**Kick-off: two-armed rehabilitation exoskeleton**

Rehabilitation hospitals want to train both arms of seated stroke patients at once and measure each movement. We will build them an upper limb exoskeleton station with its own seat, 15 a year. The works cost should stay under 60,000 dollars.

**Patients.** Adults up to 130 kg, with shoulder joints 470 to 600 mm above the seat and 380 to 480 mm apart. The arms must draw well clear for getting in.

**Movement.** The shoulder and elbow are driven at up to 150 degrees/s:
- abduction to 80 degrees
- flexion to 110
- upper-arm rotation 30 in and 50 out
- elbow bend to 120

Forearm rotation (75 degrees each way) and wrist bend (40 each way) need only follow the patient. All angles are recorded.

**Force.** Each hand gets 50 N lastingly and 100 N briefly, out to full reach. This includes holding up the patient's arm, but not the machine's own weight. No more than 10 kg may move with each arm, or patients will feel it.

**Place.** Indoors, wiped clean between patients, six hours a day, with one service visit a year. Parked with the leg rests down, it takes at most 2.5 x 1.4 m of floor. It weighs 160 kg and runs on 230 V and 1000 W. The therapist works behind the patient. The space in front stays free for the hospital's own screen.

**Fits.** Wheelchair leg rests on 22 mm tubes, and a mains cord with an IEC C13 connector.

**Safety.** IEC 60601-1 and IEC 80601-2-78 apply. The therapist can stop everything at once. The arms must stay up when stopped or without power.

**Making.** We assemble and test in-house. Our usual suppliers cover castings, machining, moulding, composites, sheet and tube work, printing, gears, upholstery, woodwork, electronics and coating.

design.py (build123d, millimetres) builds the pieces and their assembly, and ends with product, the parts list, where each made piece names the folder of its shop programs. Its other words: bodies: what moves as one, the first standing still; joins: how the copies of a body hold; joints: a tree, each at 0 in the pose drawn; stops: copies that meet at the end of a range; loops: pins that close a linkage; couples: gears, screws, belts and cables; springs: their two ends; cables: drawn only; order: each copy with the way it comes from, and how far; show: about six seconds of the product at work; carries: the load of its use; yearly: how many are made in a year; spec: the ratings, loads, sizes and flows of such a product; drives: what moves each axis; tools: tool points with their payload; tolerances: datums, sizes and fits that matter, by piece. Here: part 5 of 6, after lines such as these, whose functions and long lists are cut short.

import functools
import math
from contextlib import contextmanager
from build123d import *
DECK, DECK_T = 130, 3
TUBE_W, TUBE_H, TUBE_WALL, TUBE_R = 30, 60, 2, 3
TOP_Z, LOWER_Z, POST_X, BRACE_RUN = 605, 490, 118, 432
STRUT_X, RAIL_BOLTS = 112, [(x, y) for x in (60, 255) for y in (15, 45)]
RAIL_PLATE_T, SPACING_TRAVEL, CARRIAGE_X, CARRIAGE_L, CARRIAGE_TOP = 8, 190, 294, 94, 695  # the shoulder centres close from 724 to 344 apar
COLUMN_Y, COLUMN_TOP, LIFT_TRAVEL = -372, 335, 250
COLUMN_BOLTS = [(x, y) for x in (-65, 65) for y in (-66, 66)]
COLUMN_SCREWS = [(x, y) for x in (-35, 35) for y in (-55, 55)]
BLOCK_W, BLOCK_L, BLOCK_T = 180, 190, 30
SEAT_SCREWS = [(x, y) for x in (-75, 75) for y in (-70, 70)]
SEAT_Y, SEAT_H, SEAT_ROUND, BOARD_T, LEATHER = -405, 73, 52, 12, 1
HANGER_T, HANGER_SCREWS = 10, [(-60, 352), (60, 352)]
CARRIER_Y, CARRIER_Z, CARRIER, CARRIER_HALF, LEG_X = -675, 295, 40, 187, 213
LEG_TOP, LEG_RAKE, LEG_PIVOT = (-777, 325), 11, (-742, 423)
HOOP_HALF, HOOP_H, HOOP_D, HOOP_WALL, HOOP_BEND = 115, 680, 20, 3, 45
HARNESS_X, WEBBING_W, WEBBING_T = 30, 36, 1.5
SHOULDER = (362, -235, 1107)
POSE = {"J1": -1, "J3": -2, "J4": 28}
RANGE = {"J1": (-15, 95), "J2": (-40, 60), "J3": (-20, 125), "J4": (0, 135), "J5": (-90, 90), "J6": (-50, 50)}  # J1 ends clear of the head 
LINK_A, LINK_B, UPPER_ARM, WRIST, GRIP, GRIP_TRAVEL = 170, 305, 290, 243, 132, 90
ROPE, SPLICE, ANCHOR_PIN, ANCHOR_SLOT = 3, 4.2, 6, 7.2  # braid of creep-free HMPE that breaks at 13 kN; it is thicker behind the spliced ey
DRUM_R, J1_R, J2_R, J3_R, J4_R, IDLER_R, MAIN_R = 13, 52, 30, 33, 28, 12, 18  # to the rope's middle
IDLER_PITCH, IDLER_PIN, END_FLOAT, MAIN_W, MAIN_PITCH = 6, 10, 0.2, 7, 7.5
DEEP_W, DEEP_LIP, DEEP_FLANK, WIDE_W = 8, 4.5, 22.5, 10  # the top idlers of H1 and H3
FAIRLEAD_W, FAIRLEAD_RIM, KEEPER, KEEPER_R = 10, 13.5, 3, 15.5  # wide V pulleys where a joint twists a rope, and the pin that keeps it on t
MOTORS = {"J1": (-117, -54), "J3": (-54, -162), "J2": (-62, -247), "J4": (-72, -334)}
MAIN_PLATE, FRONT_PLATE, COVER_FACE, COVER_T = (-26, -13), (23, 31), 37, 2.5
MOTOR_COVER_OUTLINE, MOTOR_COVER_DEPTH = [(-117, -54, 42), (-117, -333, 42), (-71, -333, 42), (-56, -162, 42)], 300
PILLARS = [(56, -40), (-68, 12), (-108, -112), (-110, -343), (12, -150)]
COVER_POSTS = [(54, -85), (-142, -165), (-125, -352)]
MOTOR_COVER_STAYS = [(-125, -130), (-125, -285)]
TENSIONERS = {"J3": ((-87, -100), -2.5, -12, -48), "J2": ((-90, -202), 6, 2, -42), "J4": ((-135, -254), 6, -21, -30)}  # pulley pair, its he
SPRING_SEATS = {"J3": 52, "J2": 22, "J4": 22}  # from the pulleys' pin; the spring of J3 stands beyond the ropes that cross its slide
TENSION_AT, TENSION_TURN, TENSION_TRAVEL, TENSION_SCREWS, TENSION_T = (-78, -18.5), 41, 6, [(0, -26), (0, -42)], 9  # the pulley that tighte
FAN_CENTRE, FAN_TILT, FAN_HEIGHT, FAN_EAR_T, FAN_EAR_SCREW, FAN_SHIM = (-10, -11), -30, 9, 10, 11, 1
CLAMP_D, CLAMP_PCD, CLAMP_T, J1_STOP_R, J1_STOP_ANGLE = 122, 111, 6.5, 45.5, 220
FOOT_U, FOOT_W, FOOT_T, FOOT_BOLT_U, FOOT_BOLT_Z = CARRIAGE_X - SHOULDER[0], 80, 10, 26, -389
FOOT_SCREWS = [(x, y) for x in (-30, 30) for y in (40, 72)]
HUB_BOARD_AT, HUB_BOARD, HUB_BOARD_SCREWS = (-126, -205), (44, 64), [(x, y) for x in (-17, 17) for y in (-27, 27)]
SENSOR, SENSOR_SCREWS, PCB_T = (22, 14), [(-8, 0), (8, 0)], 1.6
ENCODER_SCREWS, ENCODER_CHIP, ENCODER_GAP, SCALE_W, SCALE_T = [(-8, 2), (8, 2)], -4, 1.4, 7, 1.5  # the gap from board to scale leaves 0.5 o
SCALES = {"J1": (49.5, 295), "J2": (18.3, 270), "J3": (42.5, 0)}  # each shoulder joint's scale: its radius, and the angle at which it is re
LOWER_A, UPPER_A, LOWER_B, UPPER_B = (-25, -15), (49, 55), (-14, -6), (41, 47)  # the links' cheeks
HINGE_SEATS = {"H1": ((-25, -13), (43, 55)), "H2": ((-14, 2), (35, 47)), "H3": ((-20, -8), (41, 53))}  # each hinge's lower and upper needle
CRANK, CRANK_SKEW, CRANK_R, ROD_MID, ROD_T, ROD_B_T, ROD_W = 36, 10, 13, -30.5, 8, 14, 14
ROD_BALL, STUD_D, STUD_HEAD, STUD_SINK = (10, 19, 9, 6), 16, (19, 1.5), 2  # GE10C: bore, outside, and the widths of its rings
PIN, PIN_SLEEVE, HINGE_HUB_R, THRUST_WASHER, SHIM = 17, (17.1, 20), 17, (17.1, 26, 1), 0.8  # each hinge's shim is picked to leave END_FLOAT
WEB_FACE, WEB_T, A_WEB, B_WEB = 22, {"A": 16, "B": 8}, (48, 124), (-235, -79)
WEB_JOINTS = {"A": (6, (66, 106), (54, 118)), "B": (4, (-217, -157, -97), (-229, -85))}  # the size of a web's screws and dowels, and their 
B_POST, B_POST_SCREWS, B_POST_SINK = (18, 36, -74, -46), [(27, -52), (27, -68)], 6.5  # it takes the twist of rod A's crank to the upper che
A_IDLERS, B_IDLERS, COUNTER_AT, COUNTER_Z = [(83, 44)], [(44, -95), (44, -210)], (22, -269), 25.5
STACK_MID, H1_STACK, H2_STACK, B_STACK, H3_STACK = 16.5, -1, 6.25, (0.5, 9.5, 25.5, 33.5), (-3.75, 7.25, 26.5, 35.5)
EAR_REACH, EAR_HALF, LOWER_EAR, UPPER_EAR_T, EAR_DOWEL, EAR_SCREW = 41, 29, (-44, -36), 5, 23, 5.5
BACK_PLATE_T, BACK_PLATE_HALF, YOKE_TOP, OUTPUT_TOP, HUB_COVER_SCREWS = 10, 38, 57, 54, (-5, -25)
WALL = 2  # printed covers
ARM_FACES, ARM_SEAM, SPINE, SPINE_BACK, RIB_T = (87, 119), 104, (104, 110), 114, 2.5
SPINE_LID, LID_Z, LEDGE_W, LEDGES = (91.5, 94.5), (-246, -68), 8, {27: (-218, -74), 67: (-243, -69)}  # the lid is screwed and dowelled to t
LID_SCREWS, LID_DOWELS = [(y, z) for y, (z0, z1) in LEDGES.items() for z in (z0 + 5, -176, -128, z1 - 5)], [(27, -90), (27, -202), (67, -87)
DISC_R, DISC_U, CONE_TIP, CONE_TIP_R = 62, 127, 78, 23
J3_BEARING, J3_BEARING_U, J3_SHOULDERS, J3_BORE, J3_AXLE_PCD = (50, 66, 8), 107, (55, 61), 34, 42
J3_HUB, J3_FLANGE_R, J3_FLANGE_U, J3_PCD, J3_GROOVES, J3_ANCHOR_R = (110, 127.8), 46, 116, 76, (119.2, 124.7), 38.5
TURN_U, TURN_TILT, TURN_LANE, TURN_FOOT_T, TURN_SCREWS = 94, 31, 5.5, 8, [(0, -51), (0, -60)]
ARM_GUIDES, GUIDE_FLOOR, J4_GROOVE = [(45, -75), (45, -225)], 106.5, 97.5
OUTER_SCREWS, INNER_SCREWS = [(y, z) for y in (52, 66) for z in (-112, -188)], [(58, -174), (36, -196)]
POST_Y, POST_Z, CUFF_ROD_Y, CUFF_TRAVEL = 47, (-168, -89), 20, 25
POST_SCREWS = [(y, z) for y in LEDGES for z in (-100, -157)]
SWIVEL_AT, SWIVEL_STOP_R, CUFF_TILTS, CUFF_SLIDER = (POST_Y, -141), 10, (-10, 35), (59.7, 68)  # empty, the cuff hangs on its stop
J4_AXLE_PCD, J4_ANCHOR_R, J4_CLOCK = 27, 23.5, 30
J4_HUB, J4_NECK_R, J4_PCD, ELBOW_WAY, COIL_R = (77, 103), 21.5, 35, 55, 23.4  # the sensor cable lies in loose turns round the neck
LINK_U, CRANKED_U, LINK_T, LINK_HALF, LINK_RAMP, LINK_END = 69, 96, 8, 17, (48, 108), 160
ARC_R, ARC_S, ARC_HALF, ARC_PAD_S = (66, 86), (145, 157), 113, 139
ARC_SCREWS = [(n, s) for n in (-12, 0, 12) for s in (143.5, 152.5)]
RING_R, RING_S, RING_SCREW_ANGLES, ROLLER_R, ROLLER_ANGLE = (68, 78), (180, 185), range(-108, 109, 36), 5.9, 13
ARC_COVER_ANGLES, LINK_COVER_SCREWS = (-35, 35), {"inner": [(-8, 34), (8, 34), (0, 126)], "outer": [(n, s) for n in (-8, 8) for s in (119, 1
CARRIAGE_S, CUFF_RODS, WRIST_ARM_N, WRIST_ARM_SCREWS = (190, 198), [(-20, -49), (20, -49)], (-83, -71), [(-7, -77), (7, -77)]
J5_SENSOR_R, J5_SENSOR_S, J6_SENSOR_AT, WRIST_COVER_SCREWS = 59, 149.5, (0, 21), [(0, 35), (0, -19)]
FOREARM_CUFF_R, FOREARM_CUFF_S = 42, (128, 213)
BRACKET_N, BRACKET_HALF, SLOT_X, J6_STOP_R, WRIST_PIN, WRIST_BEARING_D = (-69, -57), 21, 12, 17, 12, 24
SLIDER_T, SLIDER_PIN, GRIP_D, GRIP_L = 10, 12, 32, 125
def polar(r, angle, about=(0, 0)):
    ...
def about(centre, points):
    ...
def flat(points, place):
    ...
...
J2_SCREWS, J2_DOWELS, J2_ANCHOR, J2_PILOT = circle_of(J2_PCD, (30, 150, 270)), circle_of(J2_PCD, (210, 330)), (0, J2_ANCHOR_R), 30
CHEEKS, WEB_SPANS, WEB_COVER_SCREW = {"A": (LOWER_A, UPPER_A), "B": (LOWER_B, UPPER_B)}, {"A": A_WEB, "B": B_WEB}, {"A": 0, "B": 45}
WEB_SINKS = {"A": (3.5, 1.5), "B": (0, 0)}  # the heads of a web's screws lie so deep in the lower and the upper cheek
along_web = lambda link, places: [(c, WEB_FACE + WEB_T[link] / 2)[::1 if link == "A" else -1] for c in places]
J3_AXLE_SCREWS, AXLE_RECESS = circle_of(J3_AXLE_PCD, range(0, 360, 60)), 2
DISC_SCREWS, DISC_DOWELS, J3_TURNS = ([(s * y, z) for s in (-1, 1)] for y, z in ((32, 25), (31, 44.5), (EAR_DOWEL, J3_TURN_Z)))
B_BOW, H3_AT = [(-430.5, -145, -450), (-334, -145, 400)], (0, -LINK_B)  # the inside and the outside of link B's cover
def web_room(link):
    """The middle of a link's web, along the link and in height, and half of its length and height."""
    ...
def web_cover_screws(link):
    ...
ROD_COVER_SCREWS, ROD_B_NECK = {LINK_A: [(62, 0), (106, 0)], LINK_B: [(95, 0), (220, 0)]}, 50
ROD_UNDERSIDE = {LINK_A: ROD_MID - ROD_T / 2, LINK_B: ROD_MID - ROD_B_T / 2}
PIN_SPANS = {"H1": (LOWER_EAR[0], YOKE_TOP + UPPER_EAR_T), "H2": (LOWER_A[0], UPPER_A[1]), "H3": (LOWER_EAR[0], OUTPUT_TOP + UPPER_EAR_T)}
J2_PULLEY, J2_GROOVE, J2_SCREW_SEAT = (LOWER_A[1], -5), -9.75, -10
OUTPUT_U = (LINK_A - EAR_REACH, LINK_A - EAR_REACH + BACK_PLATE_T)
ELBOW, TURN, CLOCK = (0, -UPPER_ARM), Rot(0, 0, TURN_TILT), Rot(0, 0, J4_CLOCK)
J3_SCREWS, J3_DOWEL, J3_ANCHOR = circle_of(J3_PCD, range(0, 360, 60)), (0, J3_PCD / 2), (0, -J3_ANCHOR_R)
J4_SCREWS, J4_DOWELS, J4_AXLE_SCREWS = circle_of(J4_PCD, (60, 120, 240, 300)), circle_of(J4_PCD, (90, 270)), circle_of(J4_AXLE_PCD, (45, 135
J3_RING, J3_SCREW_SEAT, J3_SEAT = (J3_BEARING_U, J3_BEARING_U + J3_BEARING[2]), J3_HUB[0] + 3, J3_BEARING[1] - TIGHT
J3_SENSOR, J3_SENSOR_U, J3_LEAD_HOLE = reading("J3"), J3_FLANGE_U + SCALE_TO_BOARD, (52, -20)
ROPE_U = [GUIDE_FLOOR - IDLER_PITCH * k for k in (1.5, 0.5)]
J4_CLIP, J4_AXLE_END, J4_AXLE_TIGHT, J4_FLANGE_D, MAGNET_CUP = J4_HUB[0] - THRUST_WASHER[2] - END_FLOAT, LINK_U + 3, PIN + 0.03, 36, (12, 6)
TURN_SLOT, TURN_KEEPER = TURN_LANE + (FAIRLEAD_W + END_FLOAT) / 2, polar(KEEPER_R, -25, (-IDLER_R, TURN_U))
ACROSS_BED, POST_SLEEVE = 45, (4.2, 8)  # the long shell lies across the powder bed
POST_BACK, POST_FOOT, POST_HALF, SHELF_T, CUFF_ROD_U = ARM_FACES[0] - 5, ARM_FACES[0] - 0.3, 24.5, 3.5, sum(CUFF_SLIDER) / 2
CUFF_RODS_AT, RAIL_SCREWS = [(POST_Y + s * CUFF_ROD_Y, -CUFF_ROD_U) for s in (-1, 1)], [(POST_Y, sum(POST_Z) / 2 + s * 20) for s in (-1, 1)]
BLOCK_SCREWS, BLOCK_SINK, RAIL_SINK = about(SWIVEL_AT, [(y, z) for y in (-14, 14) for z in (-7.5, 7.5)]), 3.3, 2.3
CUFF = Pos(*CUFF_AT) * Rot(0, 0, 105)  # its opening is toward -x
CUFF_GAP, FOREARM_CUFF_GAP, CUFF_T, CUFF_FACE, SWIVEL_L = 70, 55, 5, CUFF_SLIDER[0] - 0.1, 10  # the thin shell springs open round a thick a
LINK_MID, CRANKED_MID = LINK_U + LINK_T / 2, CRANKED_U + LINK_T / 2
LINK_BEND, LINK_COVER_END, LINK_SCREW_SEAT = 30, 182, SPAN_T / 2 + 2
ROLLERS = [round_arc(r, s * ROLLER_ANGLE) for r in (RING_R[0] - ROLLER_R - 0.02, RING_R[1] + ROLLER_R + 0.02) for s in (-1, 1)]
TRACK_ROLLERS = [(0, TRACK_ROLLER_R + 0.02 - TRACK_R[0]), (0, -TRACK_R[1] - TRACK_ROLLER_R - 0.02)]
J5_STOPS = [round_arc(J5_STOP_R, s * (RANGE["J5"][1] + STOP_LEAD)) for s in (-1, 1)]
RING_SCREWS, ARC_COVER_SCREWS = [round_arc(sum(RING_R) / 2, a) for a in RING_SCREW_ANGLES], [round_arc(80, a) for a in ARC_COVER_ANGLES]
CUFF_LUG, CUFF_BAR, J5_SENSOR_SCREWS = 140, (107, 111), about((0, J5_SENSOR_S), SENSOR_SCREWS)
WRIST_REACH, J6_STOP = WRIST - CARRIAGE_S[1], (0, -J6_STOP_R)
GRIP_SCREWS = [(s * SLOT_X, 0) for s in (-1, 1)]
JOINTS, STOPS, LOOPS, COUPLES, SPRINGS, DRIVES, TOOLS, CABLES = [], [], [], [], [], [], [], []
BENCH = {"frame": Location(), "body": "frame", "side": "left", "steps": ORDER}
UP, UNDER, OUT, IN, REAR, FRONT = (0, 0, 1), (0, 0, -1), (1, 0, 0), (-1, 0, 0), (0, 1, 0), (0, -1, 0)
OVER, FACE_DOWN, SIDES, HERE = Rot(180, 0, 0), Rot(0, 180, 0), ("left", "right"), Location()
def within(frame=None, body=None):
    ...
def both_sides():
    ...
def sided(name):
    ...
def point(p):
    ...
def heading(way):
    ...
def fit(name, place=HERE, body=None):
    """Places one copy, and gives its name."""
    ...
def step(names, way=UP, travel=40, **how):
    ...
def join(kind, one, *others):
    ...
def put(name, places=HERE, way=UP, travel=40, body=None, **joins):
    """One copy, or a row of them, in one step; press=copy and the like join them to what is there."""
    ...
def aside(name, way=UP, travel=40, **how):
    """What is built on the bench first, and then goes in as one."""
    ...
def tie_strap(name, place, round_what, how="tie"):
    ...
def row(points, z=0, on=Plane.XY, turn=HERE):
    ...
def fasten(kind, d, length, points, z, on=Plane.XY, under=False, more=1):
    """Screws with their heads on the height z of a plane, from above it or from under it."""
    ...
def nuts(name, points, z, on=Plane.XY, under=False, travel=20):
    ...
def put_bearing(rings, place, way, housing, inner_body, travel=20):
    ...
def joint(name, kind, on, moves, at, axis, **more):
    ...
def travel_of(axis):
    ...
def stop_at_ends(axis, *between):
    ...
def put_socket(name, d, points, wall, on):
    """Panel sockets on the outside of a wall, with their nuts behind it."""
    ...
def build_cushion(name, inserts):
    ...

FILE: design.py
def build_seat():
    with within(Pos(0, COLUMN_Y, 0)):
        foot, middle, head = fit("Column foot"), fit("Column middle", body="column middle"), fit("Column head", body="seat")
        step([foot, middle, head])
        fasten(CAP, 8, 25, COLUMN_BOLTS, DECK + COLUMN_FOOT_T)
        nuts(lock_nut(8), COLUMN_BOLTS, DECK - DECK_T, under=True)
        lift = joint("seat lift", "slide", "frame", "seat", (0, 0, COLUMN_TOP), UP, range=[0, LIFT_TRAVEL])
        half = joint("middle stage", "slide", "frame", "column middle", (0, 0, COLUMN_TOP), UP, range=[0, LIFT_TRAVEL / 2])
        COUPLES.append({"follows": half, "drive": lift, "ratio": 0.5, "between": [middle, head], "unit": True})
        DRIVES.append({"joint": lift, "by": [foot, head], "rated": 2000, "peak": 2500, "speed": 16, "brake": True})
    with within(body="seat"):
        put("Seat block", Pos(0, COLUMN_Y, COLUMN_TOP))
        fasten(CAP, 8, 25, about((0, COLUMN_Y), COLUMN_SCREWS), COLUMN_TOP + 10)
        with aside("leg-rest carrier", FRONT):
            plate = put("Hanger plate", FORWARD.offset(-HANGER_Y).location)
            beam = put("Carrier beam", Pos(0, HANGER_Y - HANGER_T, CARRIER_Z) * Rot(0, 0, -90), FRONT, weld=plate)
            put("Carrier tube", Pos(-CARRIER_HALF, CARRIER_Y, CARRIER_Z), FRONT, weld=beam)
        fasten(CAP, 8, 25, HANGER_SCREWS, HANGER_T - HANGER_Y, FORWARD)
        with aside("seat"), within(Pos(0, SEAT_Y, COLUMN_TOP + BLOCK_T)):
            build_cushion("Seat", about((0, COLUMN_Y - SEAT_Y), SEAT_SCREWS))
        for _ in both_sides():
            fasten(CAP, 6, 40, about((0, COLUMN_Y), SEAT_SCREWS[2:]), COLUMN_TOP, under=True)
            put("Leg bar", Pos(0, BAR_Y, CARRIER_Z), OUT, 80)
            put("Star knob", Pos(CARRIER_KNOB_X, CARRIER_Y + CARRIER / 2, CARRIER_Z) * Rot(-90, 0, 0), REAR)
            with within(Pos(LEG_X, BAR_Y - CARRIER_Y, 0)):
                unit = {part: fit(f"Left {part}", body=body) for part, body in LEG_PARTS.items()}
                step(unit.values(), UP, 35)
                knuckle = [unit["leg hanger"], unit["leg swing"]]
                swing = joint("leg rest", "hinge", "seat", "leg rest", (0, *LEG_PIVOT), IN, range=[0, LEG_LIFT], holds_by=knuckle)
                STOPS.extend({"joint": swing, "at": end, "between": knuckle} for end in (0, LEG_LIFT))
            put("Clamp lever", Pos(LEG_X, BAR_Y, CARRIER_Z - BAR / 2) * OVER, UNDER, 25)


BUCKLE_Y, RING_Y, LAP_BUCKLE_Y = 510, 325, 235


def build_backrest():
    with aside("backrest", FRONT, STUD_L + 5):
        with within(BACK):
            hoop = put("Back hoop")
            put("Back strap", row([(0, y) for y in BACK_STRAPS], -STRAP_BACK), UNDER, weld=hoop)
            with aside("back cushion"), within(BACK * Pos(0, 0, -HOOP_D / 2)):
                build_cushion("Back", BACK_SCREWS)
            fasten(BUTTON, 6, 16, BACK_SCREWS, -STRAP_BACK, under=True)
        for name, end in zip(("Lower strut", "Upper strut"), STRUT_ENDS):
            put(name, [Pos(s * STRUT_X, end.Y, end.Z) for s in (1, -1)], -STUD_AXIS)
    nuts(lock_nut(8), [(s * STRUT_X, z) for s in (1, -1) for z in (LOWER_Z, TOP_Z)], -TUBE_H, FORWARD, True)
    with within(BACK):
        places = [place for s in (1, -1) for place in (Pos(s * HARNESS_X, HOOP_H, 0) * Rot(0, 90, 0), Pos(s * HOOP_HALF, BELT_Y, 0) * Rot(90, 0, 0))]
        straps, webbing = [tie_strap("Harness strap", place, hoop) for place in places], fit("Harness webbing")
        step([webbing], in_place="threaded")
        join("sew", webbing, *straps)
        for name, y, z in (("Harness buckle", BUCKLE_Y, ON_CUSHION), ("Harness ring", RING_Y, ON_CUSHION + 2)):
            put(name, row([(s * HARNESS_X, y) for s in (1, -1)], z))
        put("Harness buckle", Pos(0, LAP_BUCKLE_Y, ON_CUSHION + 2) * Rot(0, 0, 90))


# ---------------------------------------------------------------- Building an arm

HOUSING = Pos(SHOULDER[0], 0, SHOULDER[2]) * FORWARD.location
J1_AXLE = HOUSING * Rot(0, 0, POSE["J1"])
LINKAGE = Pos(*SHOULDER) * Rot(0, -POSE["J1"], 0)
H1, H2, H3 = (LINKAGE * Pos(*at) for at in ((0, LINK_B), (LINK_A, LINK_B), (LINK_A, 0)))
YOKE, OUTPUT = H1 * Rot(0, 0, 90), LINKAGE * ALONG_X.location
ARM = LINKAGE * Rot(-POSE["J3"], 0, 0)
ARM_SIDE = ARM * ALONG_X.location
FOREARM = ARM * Pos(0, 0, -UPPER_ARM) * Rot(180 - POSE["J4"], 0, 0)
FOREARM_SIDE, WRIST_AXIS = FOREARM * ALONG_X.location, FOREARM * Pos(0, 0, WRIST) * ALONG_Y.location
LYING, J1_JOCKEY_Z = Rot(0, 90, 0), MAIN_PLATE[1] + TENSION_T + IDLER_PITCH / 2
FAN_LANES = [sum(width for _, width in FAN_WHEELS[:k + 1]) - FAN_WHEELS[k][1] / 2 - FAN_HALF + FAN_SHIM + END_FLOAT / 2 for k in range(len(FAN_WHEELS))]

# The motors give 0.77 x 32 x 0.8 = 19.7 N m at a drum, after the losses of gears and rope: 79, 45, 50 and 42 N m at the joints.
# The strands of J1 to J4 are set to 700, 1040, 1070 and 870 N, so that none goes slack at its peak torque. The tight one then
# bears 2.5 kN at most: under a fifth of what breaks it. The controller compares each motor with its joint's own encoder, which
# reads to 0.05 degrees, and stops on a rope that stretches; the ropes are changed at the yearly service.
AXES = {"J1": (J1_R, 45, 70), "J2": (J2_R, 44, 60), "J3": (J3_R, 45, 65), "J4": (J4_R, 28, 45)}  # rope radius; rated and peak N m
DRUM_MIDDLES = {"J1": -2.5, "J2": 5.6, "J3": -1.5, "J4": 5.3}  # in mid-range the strands leave a drum about this height, level with their pulleys


def gearing(axis):
    return AXES[axis][0] / DRUM_R * (1 if axis == "J1" else -1)


def drum_exit(axis, hand):
    """The angle and the height at which a strand leaves its drum; hand 1 runs anticlockwise."""
    aim = lambda h: (*TENSIONERS[axis][0], -IDLER_R) if axis in TENSIONERS else (0, 0, J1_R) if h > 0 else (*TENSION_AT, IDLER_R)
    angles = {h: tangent((*MOTORS[axis], h * DRUM_R), aim(h)) + 180 * (h < 0) for h in (1, -1)}
    turns_apart, turns_to_middle = (angles[-1] - angles[1]) % 360 / 360 + (axis in TENSIONERS), gearing(axis) * (sum(RANGE[axis]) / 2 - POSE.get(axis, 0)) / 360
    return angles[hand], DRUM_MIDDLES[axis] + DRUM_LEAD * (turns_to_middle - hand * turns_apart / 2)


def drum_place(axis):
    angle, z = drum_exit(axis, 1)
    return Pos(*MOTORS[axis]) * Rot(0, 0, angle - 360 * z / DRUM_LEAD)


def put_board(place, way, kind=BUTTON, d=2.5, length=6):
    put("Sensor board", place, way, 10)
    put(screw(kind, d, length), [place * Pos(*c, PCB_T) for c in SENSOR_SCREWS], way, length + 1)


def put_encoder(place, way, stand_off, length):
    """Its parts face the scale, and its back stands on two spacers."""
    put(spacer(2.7, 5, stand_off), [place * Pos(*c, -stand_off) for c in ENCODER_SCREWS], way, 10)
    put("Encoder board", place, way, 10)
    put(screw(BUTTON, 2.5, length), [place * Pos(*c, PCB_T) for c in ENCODER_SCREWS], way, length + 1)


def put_scale(axis, angle, z, way, on):
    put(nonius_scale(axis), Pos(0, 0, z) * Rot(0, 0, angle), way, 10, glue=on)


def put_pulleys(places, way=UP, travel=10, name="Rope pulley"):
    step([fit(part, place) for place in places for part in (name, f"{name} hub")], way, travel)

def build_tensioner(axis, plate):
    """A die spring presses two pulleys into both strands of a rope. It keeps them taut under load, and gives the length that J1 takes as it turns.
    Its screw sets the tension, and follows the rope as that beds in."""
    (_, face), inside, (at, high, _, way), body, strut = MAIN_PLATE, FRONT_PLATE[0], TENSIONERS[axis], f"{axis} tensioner", f"{axis} strut"
    along, start, end, pivot = ALONG_X.location * Pos(0, high), SPRING_SEATS[axis], spring_end(axis), pivot_x(axis)
    with within(HOUSING * STRUTS[axis], body):
        with aside("tensioner"):
            slide = put("Long rope slide" if axis == "J3" else "Rope slide", Pos(0, 0, high))
            put(hard_pin(GUIDE_PIN, start - FORK_FLOOR + GUIDE_REACH), along * Pos(0, 0, FORK_FLOOR), OUT, 10, press=slide)
            for s in (-1, 1):
                put_pulleys([Pos(0, 0, high + s * IDLER_PITCH / 2)], IN, 30)
            pin = put(hard_pin(IDLER_PIN, PLATE_GAP + 2 * PIN_DEPTH), Pos(0, 0, face - PIN_DEPTH), UP, 60, press=slide)
            for z0, z1, side in ((face + END_FLOAT, high - SLIDE_HALF, UNDER), (high + SLIDE_HALF, inside - END_FLOAT, UP)):
                if z1 - z0 > 1:
                    put(spacer(IDLER_PIN + 0.1, 14, round(z1 - z0, 1), steel=True), Pos(0, 0, z0), side, 30)
            with within(body="housing"):
                spring = put(f"{axis} rope spring", along * Pos(0, 0, start), OUT, 25)
            with within(body=strut):
                put("Spring guide" if axis == "J2" else "Long spring guide", along * Pos(0, 0, end), OUT, end - start)
                put("Spring post", Pos(pivot, 0, 0), OUT, 10)
                put(set_screw(6, 30), along * Pos(0, 0, end + SEAT_T - GUIDE_THREAD + 30), OUT, 32)
        SPRINGS.append({"copy": spring, "from": [sided(body), point((start, 0, high))], "to": [sided(strut), point((end, 0, high))]})
        ends = sorted(round(pivot - math.dist(PIVOTS[axis], c), 3) for c in SLOTS[axis])
        joint(strut, "hinge", "housing", strut, (pivot, 0, high), UP)
        joint(body, "slide", strut, body, (0, 0, high), OUT, range=ends, holds_by="load")
    STOPS.extend({"joint": sided(body), "at": end, "between": [pin, plate]} for end in ends)
    LOOPS.append({"between": [sided("housing"), sided(body)], "type": "slot", "at": point((*at, face)), "axis": heading(UP), "along": heading((*polar(1, way), 0))})


def build_drive(parts):
    """The housing's plate with the J1 bearing, the four motors and the tensioners."""
    (back, face), clamp_top = MAIN_PLATE, J1_RING[1] + CLAMP_T
    plate = put("Main plate")
    inner = put_bearing(J1_RINGS, Pos(0, 0, J1_RING[0]), UP, plate, "yoke")
    with aside("clamp ring"), within(HOUSING * CLAMP):
        ring = put("Clamp ring")
        parts["J1 stop"] = put(hard_pin(6, 10), Pos(J1_STOP_R, 0, J1_RING[1] + 0.75), press=ring)
    fasten(CAP, 4, 14, flat(CLAMP_SCREWS, CLAMP), clamp_top - 4.2)
    with within(J1_AXLE, "yoke"):
        put("J1 shaft", way=UNDER, press=inner)
        with aside("J1 pulley"):
            parts["J1"] = put("J1 pulley")
            put_scale("J1", SCALES["J1"][1] - sum(RANGE["J1"]) / 2, J1_PULLEY[1], UP, parts["J1"])
            put(pull_pin(16), Pos(J1_ANCHOR_R, 0, J1_PULLEY[0]), press=parts["J1"])
    for axis, at in MOTORS.items():
        parts[axis + " motor"] = [fit("Arm motor", Pos(*at)), fit("Arm motor shaft", drum_place(axis), f"{axis} rotor")]
        step(parts[axis + " motor"], UNDER, 60)
        fasten(BUTTON, 5, 25, about(at, MOTOR_SCREWS), face)
    board_screws = about(HUB_BOARD_AT, HUB_BOARD_SCREWS)
    put(spacer(3.2, 6, 3), row(board_screws, face))
    put("Hub board", Pos(*HUB_BOARD_AT, face + 3))
    fasten(BUTTON, 3, 12, board_screws, face + 3 + PCB_T)
    for axis in TENSIONERS:
        build_tensioner(axis, plate)
    for axis in MOTORS:
        put("Drum", drum_place(axis), body=f"{axis} rotor")
    with within(HOUSING * TENSION * Pos(0, 0, face)):
        with aside("tension slide"):
            put("Tension slide")
            put_pulleys([Pos(0, 0, J1_JOCKEY_Z - face)])
            put(shoulder_screw(10, IDLER_PITCH, 8), Pos(0, 0, TENSION_T + IDLER_PITCH))
        fasten(CAP, 5, 20, TENSION_SCREWS, TENSION_T)
        put("Jack post", Pos(*JACK_AT), press=plate)
        put(set_screw(5, 20), ALONG_Y.location * Pos(0, -JACK_H, SLIDE_NOSE + 20), REAR, 21)
    put("Pillar", row(PILLARS, face))


def close_drive():
    inside, outside = FRONT_PLATE
    with aside("front plate"):
        plate = put("Front plate")
        for axis, at in MOTORS.items():
            put_bearing(bearing("6902"), Pos(*at, inside), UP, plate, f"{axis} rotor")
        with aside("fan", UNDER), within(HOUSING * FAN):
            pin = put(hard_pin(IDLER_PIN, 65), Pos(-65 / 2, 0, 0) * LYING)
            ears = [put("Fan ear", Pos(-FAN_HALF - FAN_EAR_T / 2, 0, 0), IN, press=pin)]
            put(spacer(IDLER_PIN + 0.1, 13, FAN_SHIM), Pos(-FAN_HALF, 0, 0) * LYING, OUT, 60)
            for x, (name, _) in zip(FAN_LANES, FAN_WHEELS):
                put_pulleys([Pos(x, 0, 0) * LYING], OUT, 60, name)
            put(spacer(IDLER_PIN + 0.1, 13, FAN_SHIM), Pos(FAN_HALF - FAN_SHIM, 0, 0) * LYING, OUT, 60)
            guard = put(keeper(49.5), Pos(-49.5 / 2, *FAN_KEEPER) * LYING, OUT, press=ears[0])
            ears.append(put("Fan ear", Pos(FAN_HALF + FAN_EAR_T / 2, 0, 0), OUT, press=[pin, guard]))
        for at, ear in zip(FAN_DOWELS, ears):
            put(hard_pin(6, 14), Pos(*at, outside - 14), press=[plate, ear])
        fasten(BUTTON, 6, 16, FAN_SCREWS, outside)
        put_encoder(J1_SENSOR * Pos(0, 0, J1_SENSOR_Z) * FACE_DOWN, UNDER, inside - J1_SENSOR_Z, 20)
    fasten(BUTTON, 6, 20, PILLARS, outside)
    for axis, at in MOTORS.items():  # each screw clamps bearing and drum to the shaft's shoulder
        with within(body=f"{axis} rotor"):
            nuts(spacer(5.2, 18, 2), [at], inside + 7)
            fasten(BUTTON, 5, 12, [at], inside + 9)


def cover_housing():
    back, face = MAIN_PLATE
    with aside("front cover", UP, 60):
        cover = put("Left front cover")
        put("Cover post", row(COVER_POSTS, face), UNDER, 50, glue=cover)
    fasten(BUTTON, 4, 25, COVER_POSTS, back, under=True, more=MOTOR_COVER_DEPTH)
    put("Cover stay", row(MOTOR_COVER_STAYS, face - 1), UNDER)
    with aside("motor cover", UNDER, MOTOR_COVER_DEPTH):
        put("Left motor cover")
        put_socket("Hybrid connector", 25, [ARM_SOCKET_AT], COVER_T, FORWARD.offset(MOTOR_COVER_FLOOR))
    nuts(nut(5), MOTOR_COVER_STAYS, -MOTOR_COVER_DEPTH, under=True)


def build_lower_ear(plate, place):
    ear = put("Lower ear", place, UNDER)
    put(hard_pin(6, 14), row(EAR_DOWELS, LOWER_EAR[0]), UNDER, press=[ear, plate])
    fasten(BUTTON, 4, 16, EAR_SCREWS, LOWER_EAR[0], under=True)
    return ear


def build_upper_ear(plate, top):
    ear, length = put("Upper ear", Pos(0, 0, top)), 12 if top == YOKE_TOP else 32  # in the output plate its dowels are the axles of the turn pulleys
    put(hard_pin(6, length), row(EAR_DOWELS, top + UPPER_EAR_T - length), press=[ear, plate])
    fasten(BUTTON, 4, 12, EAR_SCREWS, top + UPPER_EAR_T)


ROD_RINGS, ROD_EYE = ("Rod bearing outer", "Rod bearing inner"), ROD_MID + ROD_BALL[2] / 2
stock("Rod washer", "nylon washer 14x24x1.3", make_ring, 14, 24, 1.3, finish="white plastic", material="PA6")  # keeps a rod from rolling


def build_rod(name, place, hung, free):
    """A rod goes onto the stud of a link's crank from below. hung and free: where its two bearings lie along it, and their bodies."""
    with within(place, f"rod {name}"):
        with aside("rod", UNDER, 15):
            rod = put(f"Rod {name}")
            for x, body in (hung, free):
                put_bearing(ROD_RINGS, Pos(x, 0, ROD_MID), UNDER, rod, body)
            put("Rod washer", Pos(free[0], 0, LOWER_EAR[1]), UNDER, 10, free[1])
        put(e_clip(8), Pos(hung[0], 0, 2 * ROD_MID - ROD_EYE) * OVER, IN, 15, hung[1])
        LOOPS.append({"between": [sided(f"rod {name}"), sided(hung[1])], "at": point((hung[0], 0, ROD_MID)), "axis": heading(UP)})


def pin_rod(name, crank, ear):
    """The stud in an ear takes a rod's free end."""
    put("Crank stud", Pos(*crank, ROD_MID) * OVER, UNDER, 25, press=ear)
    put(e_clip(8), Pos(*crank, ROD_EYE) * Rot(0, 0, 180), OUT, 15)
    joint(f"rod {name}", "hinge", BENCH["body"], f"rod {name}", (*crank, ROD_MID), UP)


H1_LANES, H2_LANES = ([low + MAIN_PITCH * k for k in range(4)] for low in (H1_STACK, H2_STACK))
H1_LANES[-1] += (DEEP_W - MAIN_W) / 2
A_STACK = [STACK_MID + IDLER_PITCH * (k - 1.5) for k in range(4)]
HINGES = {"H1": ((0, 0), "yoke", ["Main idler"] * 3 + ["Deep idler"], H1_LANES), "H2": ((0, 0), "link A", ["Middle idler"] * 4, H2_LANES),
          "H3": (H3_AT, "output", ["Main idler"] * 3 + ["Wide idler"], H3_STACK)}  # its place on the link that has its bearings, its pin's body, its idlers
IDLER_BEARINGS = {"Main idler": "6903", "Middle idler": "6903", "Deep idler": "6903", "Wide idler": "3903"}


def build_idlers(points, lanes, cheeks, pin_length, lower):
    """Rope pulleys and their sleeves, on pins between a link's cheeks."""
    pins = put(hard_pin(IDLER_PIN, pin_length), row(points, STACK_MID - pin_length / 2), press=lower)
    z, top = cheeks[0][1], cheeks[1][0] - END_FLOAT + IDLER_PITCH / 2
    for lane in (*lanes, top):
        if lane - IDLER_PITCH / 2 > z:
            put(spacer(IDLER_PIN + 0.1, 13, round(lane - IDLER_PITCH / 2 - z, 2)), row(points, z), UP, 80)
        if lane < top:
            put_pulleys(row(points, lane), UP, 80)
        z = lane + IDLER_PITCH / 2
    return pins


def build_stack(hinge):
    """A main hinge's four idlers and their spacers, between the bearings of a link."""
    (at, pin, names, lanes), ((_, z), (top, _)) = HINGES[hinge], HINGE_SEATS[hinge]
    with within(BENCH["frame"] * Pos(*at), pin):
        for k, (name, lane) in enumerate(zip(names, lanes)):
            wheel, number = f"{pin} idler {k + 1}", IDLER_BEARINGS[name]
            half = BEARINGS[number][3] / 2
            put(spacer(*PIN_SLEEVE, round(lane - half - z, 2)), Pos(0, 0, z))
            with aside("idler"), within(body=wheel):
                put_bearing(bearing(number), Pos(0, 0, lane - half), UP, put(name, Pos(0, 0, lane)), pin)
            joint(wheel, "hinge", pin, wheel, (0, 0, lane), UP)
            z = lane + half
        put(spacer(*PIN_SLEEVE, round(top - END_FLOAT - z, 2)), Pos(0, 0, z))


def build_link(link, hinges, web_place, web_way, idlers, pin_length, on_lower):
    """Two cheeks with their needle bearings, the stacks of pulleys between them, and a web."""
    cheeks, (d, screws, dowels), sinks = CHEEKS[link], WEB_JOINTS[link], WEB_SINKS[link]

    def put_needles(cheek, upper):
        for hinge in hinges:
            z0, z1 = HINGE_SEATS[hinge][upper]
            put(needle_bearing(z1 - z0), Pos(*HINGES[hinge][0], z0), UP if upper else UNDER, 20, press=cheek)

    def fix_web(cheek, upper):
        length = d + 8
        put(hard_pin(d, length), row(along_web(link, dowels), cheeks[1][0] + 6 - length if upper else cheeks[0][1] - 6), UP if upper else UNDER, 20, press=[cheek, web_copy])
        fasten(BUTTON, d, 16, along_web(link, screws), cheeks[1][1] - sinks[1] if upper else cheeks[0][0] + sinks[0], under=not upper, more=5)

    lower = put(f"Cheek {link}")
    put_needles(lower, False)
    on_lower(lower)
    for hinge in hinges:
        build_stack(hinge)
    pins = [pin for points, lanes in idlers for pin in build_idlers(points, lanes, cheeks, pin_length, lower)]
    web_copy = put(f"Web {link}", web_place, web_way, 60)
    fix_web(lower, False)
    upper = put(f"Upper cheek {link}", press=pins)
    put_needles(upper, True)
    fix_web(upper, True)


def put_thrust_washers(hinge, shim_on_top):
    """A link's width is milled, and a shim that is picked for it takes up what is left of its fork."""
    (at, pin, *_), ((low, _), (_, high)), t = HINGES[hinge], HINGE_SEATS[hinge], THRUST_WASHER[2]
    with within(body=pin):
        put("Thrust washer", Pos(*at, low - t), UNDER, 10)
        put("Thrust washer", Pos(*at, high), UP, 10)
        put(spacer(*THRUST_WASHER[:2], SHIM), Pos(*at, high + t if shim_on_top else low - t - SHIM), UP if shim_on_top else UNDER, 10)


def put_pin(hinge):
    pin = put(f"{hinge} pin", travel=115)
    put(circlip(PIN), Pos(0, 0, PIN_SPANS[hinge][0] - END_FLOAT) * OVER, UNDER, 10, snap=pin)  # it springs into its groove


ROD_A, ROD_B = H1 * Pos(*B_CRANK), H2 * Pos(*A_CRANK) * Rot(0, 0, -90)


def build_linkage(parts):
    def on_cheek_a(cheek):
        parts["cheek A"], parts["J2"] = cheek, put("J2 pulley")
        put(dowel(4, 16), row(J2_DOWELS, J2_PULLEY[1] - 17), press=[cheek, parts["J2"]])
        fasten(CAP, 4, 12, J2_SCREWS, J2_SCREW_SEAT)
        put(pull_pin(16), Pos(*J2_ANCHOR, J2_PULLEY[1] - 16), press=parts["J2"])
        put_scale("J2", J2_SCALE_ANGLE, J2_SCALE_Z, UNDER, cheek)
        put("Crank stud", Pos(LINK_A, 0) * Pos(*A_CRANK, ROD_MID), press=cheek)

    def on_cheek_b(cheek):
        parts["J2 stop"] = put("Long crank stud", Pos(*B_CRANK, ROD_MID), press=cheek)
        put("Link post")
        fasten(CAP, 6, 20, B_POST_SCREWS, LOWER_B[0] + B_POST_SINK, under=True, more=7)

    back_plate_at, ear_top, washer_t = ALONG_X.offset(-EAR_REACH).location, LOWER_EAR[1], THRUST_WASHER[2]
    (a_mid, a_z, *_), (b_mid, b_z, *_) = web_room("A"), web_room("B")
    with within(YOKE, "yoke"):
        parts["yoke"] = put("Yoke plate", back_plate_at)
        yoke_ear = build_lower_ear(parts["yoke"], Pos(0, 0, sum(LOWER_EAR)) * OVER)
        put_encoder(Pos(0, 0, J2_SENSOR_Z) * J2_SENSOR, UP, round(J2_SENSOR_Z - ear_top, 1), 16)
        build_upper_ear(parts["yoke"], YOKE_TOP)
        put(spacer(*THRUST_WASHER[:2], LOWER_A[0] - washer_t - ear_top, steel=True), Pos(0, 0, ear_top), UP, 10)
    with within(H1, "link A"):
        with aside("link A", path=[heading((0, 3, 0)), heading((70, 0, 0))]):
            build_link("A", ["H1"], Pos(*along_web("A", [a_mid])[0], a_z) * Rot(90, 0, 0), FRONT, [(A_IDLERS, A_STACK)], 75, on_cheek_a)
            put_thrust_washers("H1", True)
        with within(body="yoke"):
            put_pin("H1")
        joint("J2", "hinge", "yoke", "link A", (0, 0, 0), UP, range=travel_of("J2"))
    with within(H2, "link B"):
        with aside("link B", path=[heading((0, 30, 0)), heading((80, 0, 0))]):
            build_link("B", ["H2", "H3"], Pos(*along_web("B", [b_mid])[0], b_z) * ALONG_X.location, IN, [(B_IDLERS, B_STACK), ([COUNTER_AT], [COUNTER_Z])], 60, on_cheek_b)
            fasten(BUTTON, 6, 16, B_POST_SCREWS, UPPER_B[1])
            put_thrust_washers("H2", True)
            put_thrust_washers("H3", False)
            build_rod("A", ROD_A, (LINK_A, "link B"), (0, "yoke"))
        with within(body="link A"):
            put_pin("H2")
        joint("H2", "hinge", "link A", "link B", (0, 0, 0), UP)
        stop_at_ends("J2", parts["J2 stop"], parts["cheek A"])
    with within(YOKE, "yoke"):
        pin_rod("A", (A_CRANK[0], -A_CRANK[1]), yoke_ear)
    build_rod("B", ROD_B, (0, "link A"), (LINK_B, "output"))
    with within(H3, "output"):
        with aside("output", FRONT, 70):
            plate = put("Output plate", back_plate_at)
            put_pulleys([Pos(PLATE_MID, y, z) for y, z in J3_TURNS], OUT, 20, "Turn pulley")
            output_ear = build_lower_ear(plate, HERE)
            build_upper_ear(plate, OUTPUT_TOP)
            with within(OUTPUT):
                parts["disc"] = put("Left shoulder disc", way=UNDER)
                put(dowel(4, 10), row(DISC_DOWELS, DISC_U), UNDER, press=[plate, parts["disc"]])
                fasten(BUTTON, 3, 8, DISC_SCREWS, DISC_U, under=True)
                put(stock("Cable bush", "nylon cable bush 3x5x4", make_ring, 3, 4.94, 4, finish="white plastic", material="PA6"), Pos(*J3_LEAD_HOLE, DISC_U - 1), glue=parts["disc"])
                put_encoder(J3_SENSOR * Pos(0, 0, J3_SENSOR_U) * FACE_DOWN, UNDER, DISC_U - J3_SENSOR_U, 12)
            put(spacer(*THRUST_WASHER[:2], round(HINGE_SEATS["H3"][0][0] - washer_t - SHIM - END_FLOAT - ear_top), steel=True), Pos(0, 0, ear_top), UP, 10)
        put_pin("H3")
        joint("H3", "hinge", "link B", "output", (0, 0, 0), UP)
        pin_rod("B", A_CRANK, output_ear)


def cover_linkage():
    for name, length, place in (("A", LINK_A, ROD_A), ("B", LINK_B, ROD_B)):
        with within(place, f"rod {name}"):
            put(f"Left rod {name} cover", way=UNDER)
            fasten(BUTTON, 3, 10, ROD_COVER_SCREWS[length], ROD_UNDERSIDE[length] - 3, under=True, more=15)
    with within(H2, "link B"):
        put("Left link B cover", travel=100)
        fasten(BUTTON, 3, 10, web_cover_screws("B"), WEB_FACE - 3, ALONG_X, True, 30)
    with within(H1, "link A"):
        put("Left link A cover", travel=120)
        fasten(BUTTON, 3, 10, web_cover_screws("A"), 2.5 - WEB_FACE, FORWARD)
    for name, frame, side, way in (("yoke", YOKE, REAR, OUT), ("output", H3, FRONT, FRONT)):
        with within(frame, name):
            put(f"Left {name} cover", way=way, travel=110)
            fasten(BUTTON, 3, 8, [(PLATE_MID, z) for z in HUB_COVER_SCREWS], -side[1] * (BACK_PLATE_HALF + WALL), FORWARD, side == REAR)

def build_upper_arm(parts):
    with within(OUTPUT, "output"):
        put(spacer(J3_BEARING[0] + 0.1, J3_SHOULDERS[0], OUTPUT_U[0] - J3_RING[1]), Pos(0, 0, J3_RING[1]), UNDER)
    with within(ARM_SIDE, "upper arm"):
        with aside("upper arm", UNDER):
            spine = put("Left spine")
            with aside("J3 hub"):
                parts["J3"] = put("J3 hub", TURN)
                put_scale("J3", SCALES["J3"][1] + sum(RANGE["J3"]) / 2, J3_FLANGE_U, UP, parts["J3"])
                put_bearing(J3_RINGS, Pos(0, 0, J3_RING[0]), UNDER, parts["J3"], "output")
            put(dowel(4, 12), row(flat([J3_DOWEL], TURN), SPINE[0]), UNDER, press=[spine, parts["J3"]])
            fasten(BUTTON, 3, 12, flat(J3_SCREWS, TURN), SPINE[0], under=True)
            for u in ROPE_U[::-1]:
                put_pulleys(row(ARM_GUIDES, u), UNDER, 20)
            put(shoulder_screw(10, 2 * IDLER_PITCH), row(ARM_GUIDES, GUIDE_FLOOR - 2 * IDLER_PITCH, turn=OVER), UNDER, 19)
            axle = put("J4 axle", Pos(*ELBOW), UP, 50, press=spine)
            fasten(BUTTON, 4, 10, about(ELBOW, J4_AXLE_SCREWS), SPINE_BACK)
            put("Sensor magnet", Pos(*ELBOW, J4_AXLE_END), UNDER, glue=axle)
        with within(OUTPUT, "output"):
            put("J3 axle", way=UNDER)
            fasten(CAP, 3, 25, J3_AXLE_SCREWS, J3_SCREW_SEAT, under=True, more=10)
        joint("J3", "hinge", "output", "upper arm", (0, 0, J3_HUB[0]), UNDER, range=travel_of("J3"))
        with within(ARM_SIDE * TURN):
            with aside("turn fork", UNDER):
                fork, pin_at = put("Turn fork"), lambda x: Pos(x, -IDLER_R, TURN_U) * LYING
                for s in (-1, 1):
                    put_pulleys([pin_at(s * TURN_LANE)], REAR, 30, "Fairlead")
                put(spacer(IDLER_PIN + 0.1, 13, 2 * TURN_LANE - FAIRLEAD_W), pin_at(FAIRLEAD_W / 2 - TURN_LANE), REAR, 30)
                put(hard_pin(IDLER_PIN, 28), pin_at(-14), OUT, 30, press=fork)
                put(keeper(28), Pos(-14, *TURN_KEEPER) * LYING, OUT, 30, press=fork)
            fasten(BUTTON, 4, 14, TURN_SCREWS, SPINE[0] - TURN_FOOT_T, under=True, more=20)
            stop_at_ends("J3", put(pull_pin(32), Pos(*J3_ANCHOR, OUTPUT_U[0] - 32.2), UNDER, press=[fork, spine, parts["J3"]]), parts["disc"])
        put("Thrust washer", Pos(*ELBOW, J4_HUB[1]), UNDER)
    with within(FOREARM_SIDE * CLOCK, "forearm"):
        with aside("J4 hub", UNDER):
            parts["J4"] = put("J4 hub")
            for u, way in ((J4_HUB[0], UNDER), (J4_HUB[1] - 12, UP)):
                put(needle_bearing(12), Pos(0, 0, u), way, 15, press=parts["J4"])
        with within(body="upper arm"):
            put("Thrust washer", Pos(0, 0, J4_HUB[0] - THRUST_WASHER[2]), UNDER)
            put(circlip(PIN), Pos(0, 0, J4_CLIP) * OVER, UNDER, snap=axle)
        joint("J4", "hinge", "upper arm", "forearm", (0, 0, J4_HUB[0]), UNDER, range=travel_of("J4"))
        stop_at_ends("J4", put(pull_pin(16), Pos(0, J4_ANCHOR_R, J4_HUB[1] - 11), UP, 25, press=parts["J4"]), spine)
    with within(ARM_SIDE, "upper arm"):
        lid = put("Spine lid", way=UNDER)
        put(dowel(4, 10), row(LID_DOWELS, SPINE_LID[0]), UNDER, press=[lid, spine])
        fasten(BUTTON, 4, 10, LID_SCREWS, SPINE_LID[0], under=True)
        put("Left inner arm cover", Rot(0, 0, -ACROSS_BED), UNDER, 60)
        fasten(BUTTON, 3, 6, INNER_SCREWS, SPINE_LID[0] - 3, under=True, more=20)
        put(spacer(*POST_SLEEVE, round(SPINE_LID[0] - POST_FOOT, 1), steel=True), row(POST_SCREWS, POST_FOOT), UNDER)
        build_arm_cuff()
        fasten(BUTTON, 4, 35, POST_SCREWS, SPINE_BACK)
        put("Left outer arm cover")
        fasten(BUTTON, 3, 8, OUTER_SCREWS, SPINE_BACK + 3, more=15)


def build_arm_cuff():
    """It floats along the arm on a ball guide, and swivels to lie flat on the patient's arm."""
    swivel, (face, back) = ARM * Pos(0, *SWIVEL_AT) * Rot(CUFF_TILTS[1], 0, 0), CUFF_SLIDER
    from_rear = lambda length: [heading((-length, 0, 0)), heading((0, 40, 0))]
    with aside("cuff", UNDER):
        post = put("Cuff post")
        step([fit("Cuff rail"), fit("Cuff block", body="cuff slider")], UNDER)
        fasten(BUTTON, 4, 10, RAIL_SCREWS, POST_FOOT - RAIL_SINK)
        with within(body="cuff slider"):
            with aside("slider", UNDER):
                slider = put("Cuff slider")
                stop = put(dowel(4, 12), row(about(SWIVEL_AT, [(0, SWIVEL_STOP_R)]), back - 12), UNDER, press=slider)[0]
            fasten(CAP, 3, 8, BLOCK_SCREWS, face + BLOCK_SINK, under=True)
        with within(ARM):
            put(hard_pin(5, POST_Z[1] - POST_Z[0]), [Pos(CUFF_ROD_U, y, POST_Z[0]) for y, _ in CUFF_RODS_AT], UNDER, 80, press=post)
        with within(swivel, "cuff"):
            with aside("cuff shell", IN):
                cuff = put("Left arm cuff")
                put("Arm liner", CUFF, UP, 70, glue=cuff)
            with within(body="cuff slider"):
                step([fit(spacer(8.1, 14, 1), ALONG_X.offset(face - SWIVEL_L).location)], path=from_rear(10))
                step([fit(shoulder_screw(8, SWIVEL_L), ALONG_X.offset(face - SWIVEL_L).location * OVER)], path=from_rear(20.5))
    with within(swivel, "cuff"):
        tie_strap("Arm strap", CUFF, cuff, "glue")
    with within(ARM):
        slide = joint("cuff", "slide", "upper arm", "cuff slider", (POST_BACK - 6, *SWIVEL_AT), UP, range=[0, CUFF_TRAVEL], holds_by="hand")
        STOPS.extend({"joint": slide, "at": end, "between": [slider, post]} for end in (0, CUFF_TRAVEL))
        ends = [tilt - CUFF_TILTS[1] for tilt in CUFF_TILTS]
        tilt = joint("cuff swivel", "hinge", "cuff slider", "cuff", (CUFF_FACE, *SWIVEL_AT), OUT, range=ends, holds_by="hand")
        STOPS.extend({"joint": tilt, "at": end, "between": [cuff, stop]} for end in ends)


def build_carriage(parts):
    """The carriage of J5 with its rollers and the wrist arm; it runs onto the end of the arc."""
    (s0, s1), (n0, n1) = CARRIAGE_S, WRIST_ARM_N
    with aside("carriage", REAR, 60, turn={"at": point((0, 0, 0)), "axis": heading(UP), "angle": 140}), within(body="wrist"):
        put("Wrist carriage")
        put("V roller", row(ROLLERS), UNDER)
        nuts(nut(4), ROLLERS, s1)
        with aside("wrist arm"), within(WRIST_AXIS):
            parts["wrist arm"] = put("Wrist arm")
            put_bearing(WRIST_RINGS, Pos(0, 0, n0) * OVER, UNDER, parts["wrist arm"], "hand")
            put(spacer(WRIST_PIN + 0.1, 14.5, n1 - n0 - 10), Pos(0, 0, n0 + 5), body="hand")
            put_bearing(WRIST_RINGS, Pos(0, 0, n1), UP, parts["wrist arm"], "hand")
            put_board(Pos(*J6_SENSOR_AT, n0) * OVER, UNDER)
        fasten(BUTTON, 4, 16, WRIST_ARM_SCREWS, s0, under=True, more=10)
        parts["track rollers"] = put("Track roller", row(TRACK_ROLLERS), UNDER)


def build_forearm(parts):
    with within(FOREARM, "forearm"):
        with aside("forearm", IN):
            with aside("arc"):
                arc = put("Forearm arc")
                put("Ring segment")
                fasten(BUTTON, 3, 10, RING_SCREWS, RING_S[1])
                put("Scale strip", way=UNDER, glue=arc)
                build_carriage(parts)
                parts["J5 stops"] = put(hard_pin(4, 28), row(J5_STOPS, ARC_PAD_S), UNDER, press=arc)
                put("Left arc cover", way=UNDER, travel=50)
                fasten(BUTTON, 3, 8, ARC_COVER_SCREWS, ARC_S[0] - 3, under=True)
            link = put("Forearm link", way=OUT)
            fasten(BUTTON, 4, 16, ARC_SCREWS, CRANKED_U + LINK_T, ALONG_X)
            put("Outer forearm cover", way=OUT)
            fasten(BUTTON, 3, 8, LINK_COVER_SCREWS["outer"], CRANKED_MID + LINK_SCREW_SEAT, ALONG_X)
        put(dowel(4, 16), row(J4_DOWELS, LINK_U, ALONG_X), IN, press=[link, parts["J4"]])
        fasten(BUTTON, 4, 16, J4_SCREWS, LINK_U, ALONG_X, True)
        put_board(ALONG_X.offset(LINK_U).location * OVER, IN, length=4)
        put("Inner forearm cover", way=IN, travel=25)
        for at in LINK_COVER_SCREWS["inner"]:
            fasten(BUTTON, 3, 8, [at], (LINK_MID if at[1] < LINK_RAMP[0] else CRANKED_MID) - LINK_SCREW_SEAT, ALONG_X, True, 15)


def build_wrist(parts):
    s0, (n0, n1), cuff_mid = CARRIAGE_S[0], WRIST_ARM_N, Pos(0, 0, sum(FOREARM_CUFF_S) / 2)
    with within(FOREARM, "wrist"):
        put(spacer(5.2, 9, 5), row(CUFF_RODS, s0 - 5), UNDER)
        with aside("forearm cuff", REAR, 60):
            cuff = put("Forearm cuff")
            put("Forearm liner", cuff_mid, UP, 90, glue=cuff)
            put_board(FORWARD.offset(J5_SENSOR_R).location * Pos(0, J5_SENSOR_S) * Rot(0, 0, 180), FRONT, TAPPING, 2.2, 6.5)
        put(spacer(5.2, 9, CUFF_LUG - CUFF_BAR[1]), row(CUFF_RODS, CUFF_BAR[1]), UNDER)
        put("Cuff bar", way=UNDER)
        fasten(CAP, 5, 90, CUFF_RODS, CUFF_BAR[0], under=True)
        tie_strap("Forearm strap", cuff_mid, cuff, "glue")
        roll = joint("J5", "hinge", "forearm", "wrist", (0, 0, sum(RING_S) / 2), UP, range=travel_of("J5"), holds_by="hand")
        STOPS.extend({"joint": roll, "at": end, "between": [parts["track rollers"][1], stop]} for end, stop in zip(RANGE["J5"], parts["J5 stops"]))
    with within(WRIST_AXIS, "hand"):
        with aside("handle"):
            bracket = put("Handle bracket")
            pin = put("Wrist pin", press=bracket)
            stop = put(hard_pin(4, 16), Pos(*J6_STOP, n1 - 3), UNDER, press=bracket)
        put(e_clip(9), Pos(0, 0, n0 - 2) * OVER, IN, 15)
        put(magnet_ring(WRIST_PIN, 24, 3), Pos(0, 0, n0 - 6.5), UNDER, glue=pin)
        with within(body="wrist"):
            put("Wrist cover", way=UNDER)
            fasten(BUTTON, 3, 8, WRIST_COVER_SCREWS, n0 - 3, under=True)
        bend = joint("J6", "hinge", "wrist", "hand", (0, 0, n1), UP, range=travel_of("J6"), holds_by="hand")
        STOPS.extend({"joint": bend, "at": end, "between": [stop, parts["wrist arm"]]} for end in RANGE["J6"])
    with within(WRIST_AXIS * Pos(0, -GRIP, BRACKET_N[1]), "grip"):
        with aside("grip"):
            slider = put("Grip slider")
            guide = put(dowel(5, 16), Pos(0, -SLIDER_PIN, SLIDER_T - 16), UNDER, press=slider)
            grip = put("Grip", Pos(0, 0, SLIDER_T))
        back = BRACKET_N[0] - BRACKET_N[1]
        nuts(spacer(5.2, 10, 2), GRIP_SCREWS, back, under=True)
        fasten(CAP, 5, 20, GRIP_SCREWS, back - 2, under=True)
        slide = joint("grip", "slide", "hand", "grip", (0, 0, 0), REAR, range=[0, GRIP_TRAVEL], holds_by=[slider, bracket])
        STOPS.extend({"joint": slide, "at": end, "between": [guide, bracket]} for end in (0, GRIP_TRAVEL))
        TOOLS.append({"on": grip, "at": point((0, 0, SLIDER_T + GRIP_L / 2)), "payload_kg": 5})


def build_arm():
    parts = {}
    with within(Pos(CARRIAGE_X, 0, CARRIAGE_TOP), "housing"):
        put("Housing foot")
        fasten(CAP, 6, 20, FOOT_SCREWS, FOOT_T)
    with within(HOUSING, "housing"):
        with aside("drive", REAR):
            build_drive(parts)
        fasten(CAP, 8, 30, FOOT_BOLTS, 8)
        with aside("linkage", UNDER, 10):
            build_linkage(parts)
        with within(J1_AXLE, "yoke"):
            put(hard_pin(4, 30), row(J1_DOWELS, J1_SCREW_SEAT - 30), press=[parts["J1"], parts["yoke"]])
            fasten(CAP, 4, 30, J1_SCREWS, J1_SCREW_SEAT)
        joint("J1", "hinge", "housing", "yoke", (0, 0, MAIN_PLATE[1]), UP, range=travel_of("J1"))
        stop_at_ends("J1", parts["J1"], parts["J1 stop"])
        close_drive()
    for build in (build_upper_arm, build_forearm, build_wrist):
        build(parts)
    cover_linkage()  # the covers go on once the ropes are threaded and set
    with within(HOUSING, "housing"):
        cover_housing()
    with within(HOUSING):
        for axis, (_, rated, peak) in AXES.items():
            rotor = joint(f"{axis} rotor", "hinge", "housing", f"{axis} rotor", (*MOTORS[axis], MAIN_PLATE[1]), UP)
            COUPLES.append({"follows": rotor, "drive": sided(axis), "ratio": gearing(axis), "cable": True})
            DRIVES.append({"joint": sided(axis), "by": parts[axis + " motor"], "rated": rated, "peak": peak, "speed": 180, "brake": True})


# ---------------------------------------------------------------- Ropes and cables

def via(body, frame, *stations):
    """Points (x, y, z) of a cable, each with its direction or with that of its neighbours."""
    spots = [Vector(s[:3]) for s in stations]
    ways = [s[3] if len(s) > 3 else spots[min(k + 1, len(spots) - 1)] - spots[max(k - 1, 0)] for k, s in enumerate(stations)]
    with within(frame):
        return [[sided(body), point(spot), heading(Vector(way).normalized())] for spot, way in zip(spots, ways)]


def round_wheel(body, frame, wheel, start, turn, z, rise=0):
    """Points on a wheel (x, y, r) from the normal start on through turn degrees; r < 0 runs clockwise."""
    n = math.ceil(abs(turn) / 60) if abs(turn) > 12 else 0
    parts = [k / n for k in range(n + 1)] if n else [0.5]
    return via(body, frame, *((*polar(wheel[2], start + turn * f, wheel), z + rise * f, polar(1, start + turn * f + 90)) for f in parts))


def over(frame, start, wheels, end):
    """A strand from start over wheels (body, x, y, r, z) to end; both are circles (x, y, r) that it only aims at."""
    circles = [start, *(w[1:4] for w in wheels), end]
    normals = [tangent(a, b) for a, b in zip(circles, circles[1:])]
    return [p for w, a, b in zip(wheels, normals, normals[1:]) for p in round_wheel(w[0], frame, w[1:4], a, sweep_of(w[3], a, b), w[4])]


def off_drum(axis, hand):
    """From the channel at a drum's flange, along its groove."""
    (angle, z), start = drum_exit(axis, hand), DRUM_LAND[hand < 0] - hand * ROPE / 2
    turn = 360 * (z - start) / DRUM_LEAD
    return round_wheel(f"{axis} rotor", HOUSING, (*MOTORS[axis], hand * DRUM_R), angle - 180 * (hand < 0) - turn, turn, start, z - start)


def onto_pulley(body, frame, aim, pulley, anchor, pin_r, z):
    """From where a strand meets a joint's pulley to its eye on the pin, which stands at the angle anchor."""
    hand, r, start = math.copysign(1, pulley[2]), abs(pulley[2]), tangent(aim, pulley)
    lead = math.degrees(math.acos(min(r / pin_r, (pin_r - ANCHOR_PIN / 2 - ROPE / 2) / r) if pin_r < r else r / pin_r))
    end = anchor - hand * lead
    leaves, pin = Vector(*polar(r, end, pulley)), Vector(*polar(pin_r, anchor, pulley))
    way = (pin - leaves).normalized()
    eye = pin - way * (ANCHOR_PIN + ROPE) / 2
    return round_wheel(body, frame, pulley, start, sweep_of(hand, start, end + 180 * (hand < 0)), z) + via(body, frame, (eye.X, eye.Y, z, way))


def cable(d, finish, *legs):
    CABLES.append({"d": d, "finish": finish, "through": [p for leg in legs for p in leg]})


def through_housing(axis, hand):
    """From a drum, over its tensioner and the fan, into the J1 shaft. The lanes are so ordered that no two strands touch as J1 turns."""
    lane, (at, high, *_) = FAN_LANES[{"J3": 0, "J4": 2, "J2": 4}[axis] + (hand > 0)], TENSIONERS[axis]
    drum, pulley, fan = (*MOTORS[axis], -hand * DRUM_R), (*at, -IDLER_R), (*flat([(lane, 0)], FAN)[0], 0)
    return (off_drum(axis, -hand) + over(HOUSING, drum, [(f"{axis} tensioner", *pulley, high + hand * IDLER_PITCH / 2)], fan)
            + round_wheel("housing", HOUSING * FAN * ALONG_X.location, (0, 0, -IDLER_R), -90, -90, lane))


def fan_exit(lane):
    """Where a strand leaves the fan, in the linkage's u and y."""
    return flat([(FAN_LANES[lane], IDLER_R)], FAN)[0][0], -SHOULDER[1] - FAN_HEIGHT


def through_linkage(k, aim):
    """One of the four onward strands, from the idlers of H1 to those of H3. The counter pulley keeps the third on its last idler at any angle of J2."""
    on_b = lambda at, r, z: ("link B", LINK_A + at[0], LINK_B + at[1], r, z)
    wheels = [("yoke", 0, LINK_B, -MAIN_R, H1_LANES[k]), *(("link A", u, LINK_B + y, -IDLER_R, A_STACK[k]) for u, y in A_IDLERS), ("link A", LINK_A, LINK_B, -2 * MAIN_R, H2_LANES[k]),
              *(on_b(at, -IDLER_R, B_STACK[k]) for at in B_IDLERS), *[on_b(COUNTER_AT, IDLER_R, COUNTER_Z)] * (k == 2), ("output", LINK_A, 0, -MAIN_R, H3_STACK[k])]
    return over(LINKAGE, (*fan_exit(3 - k), 0), wheels, aim)
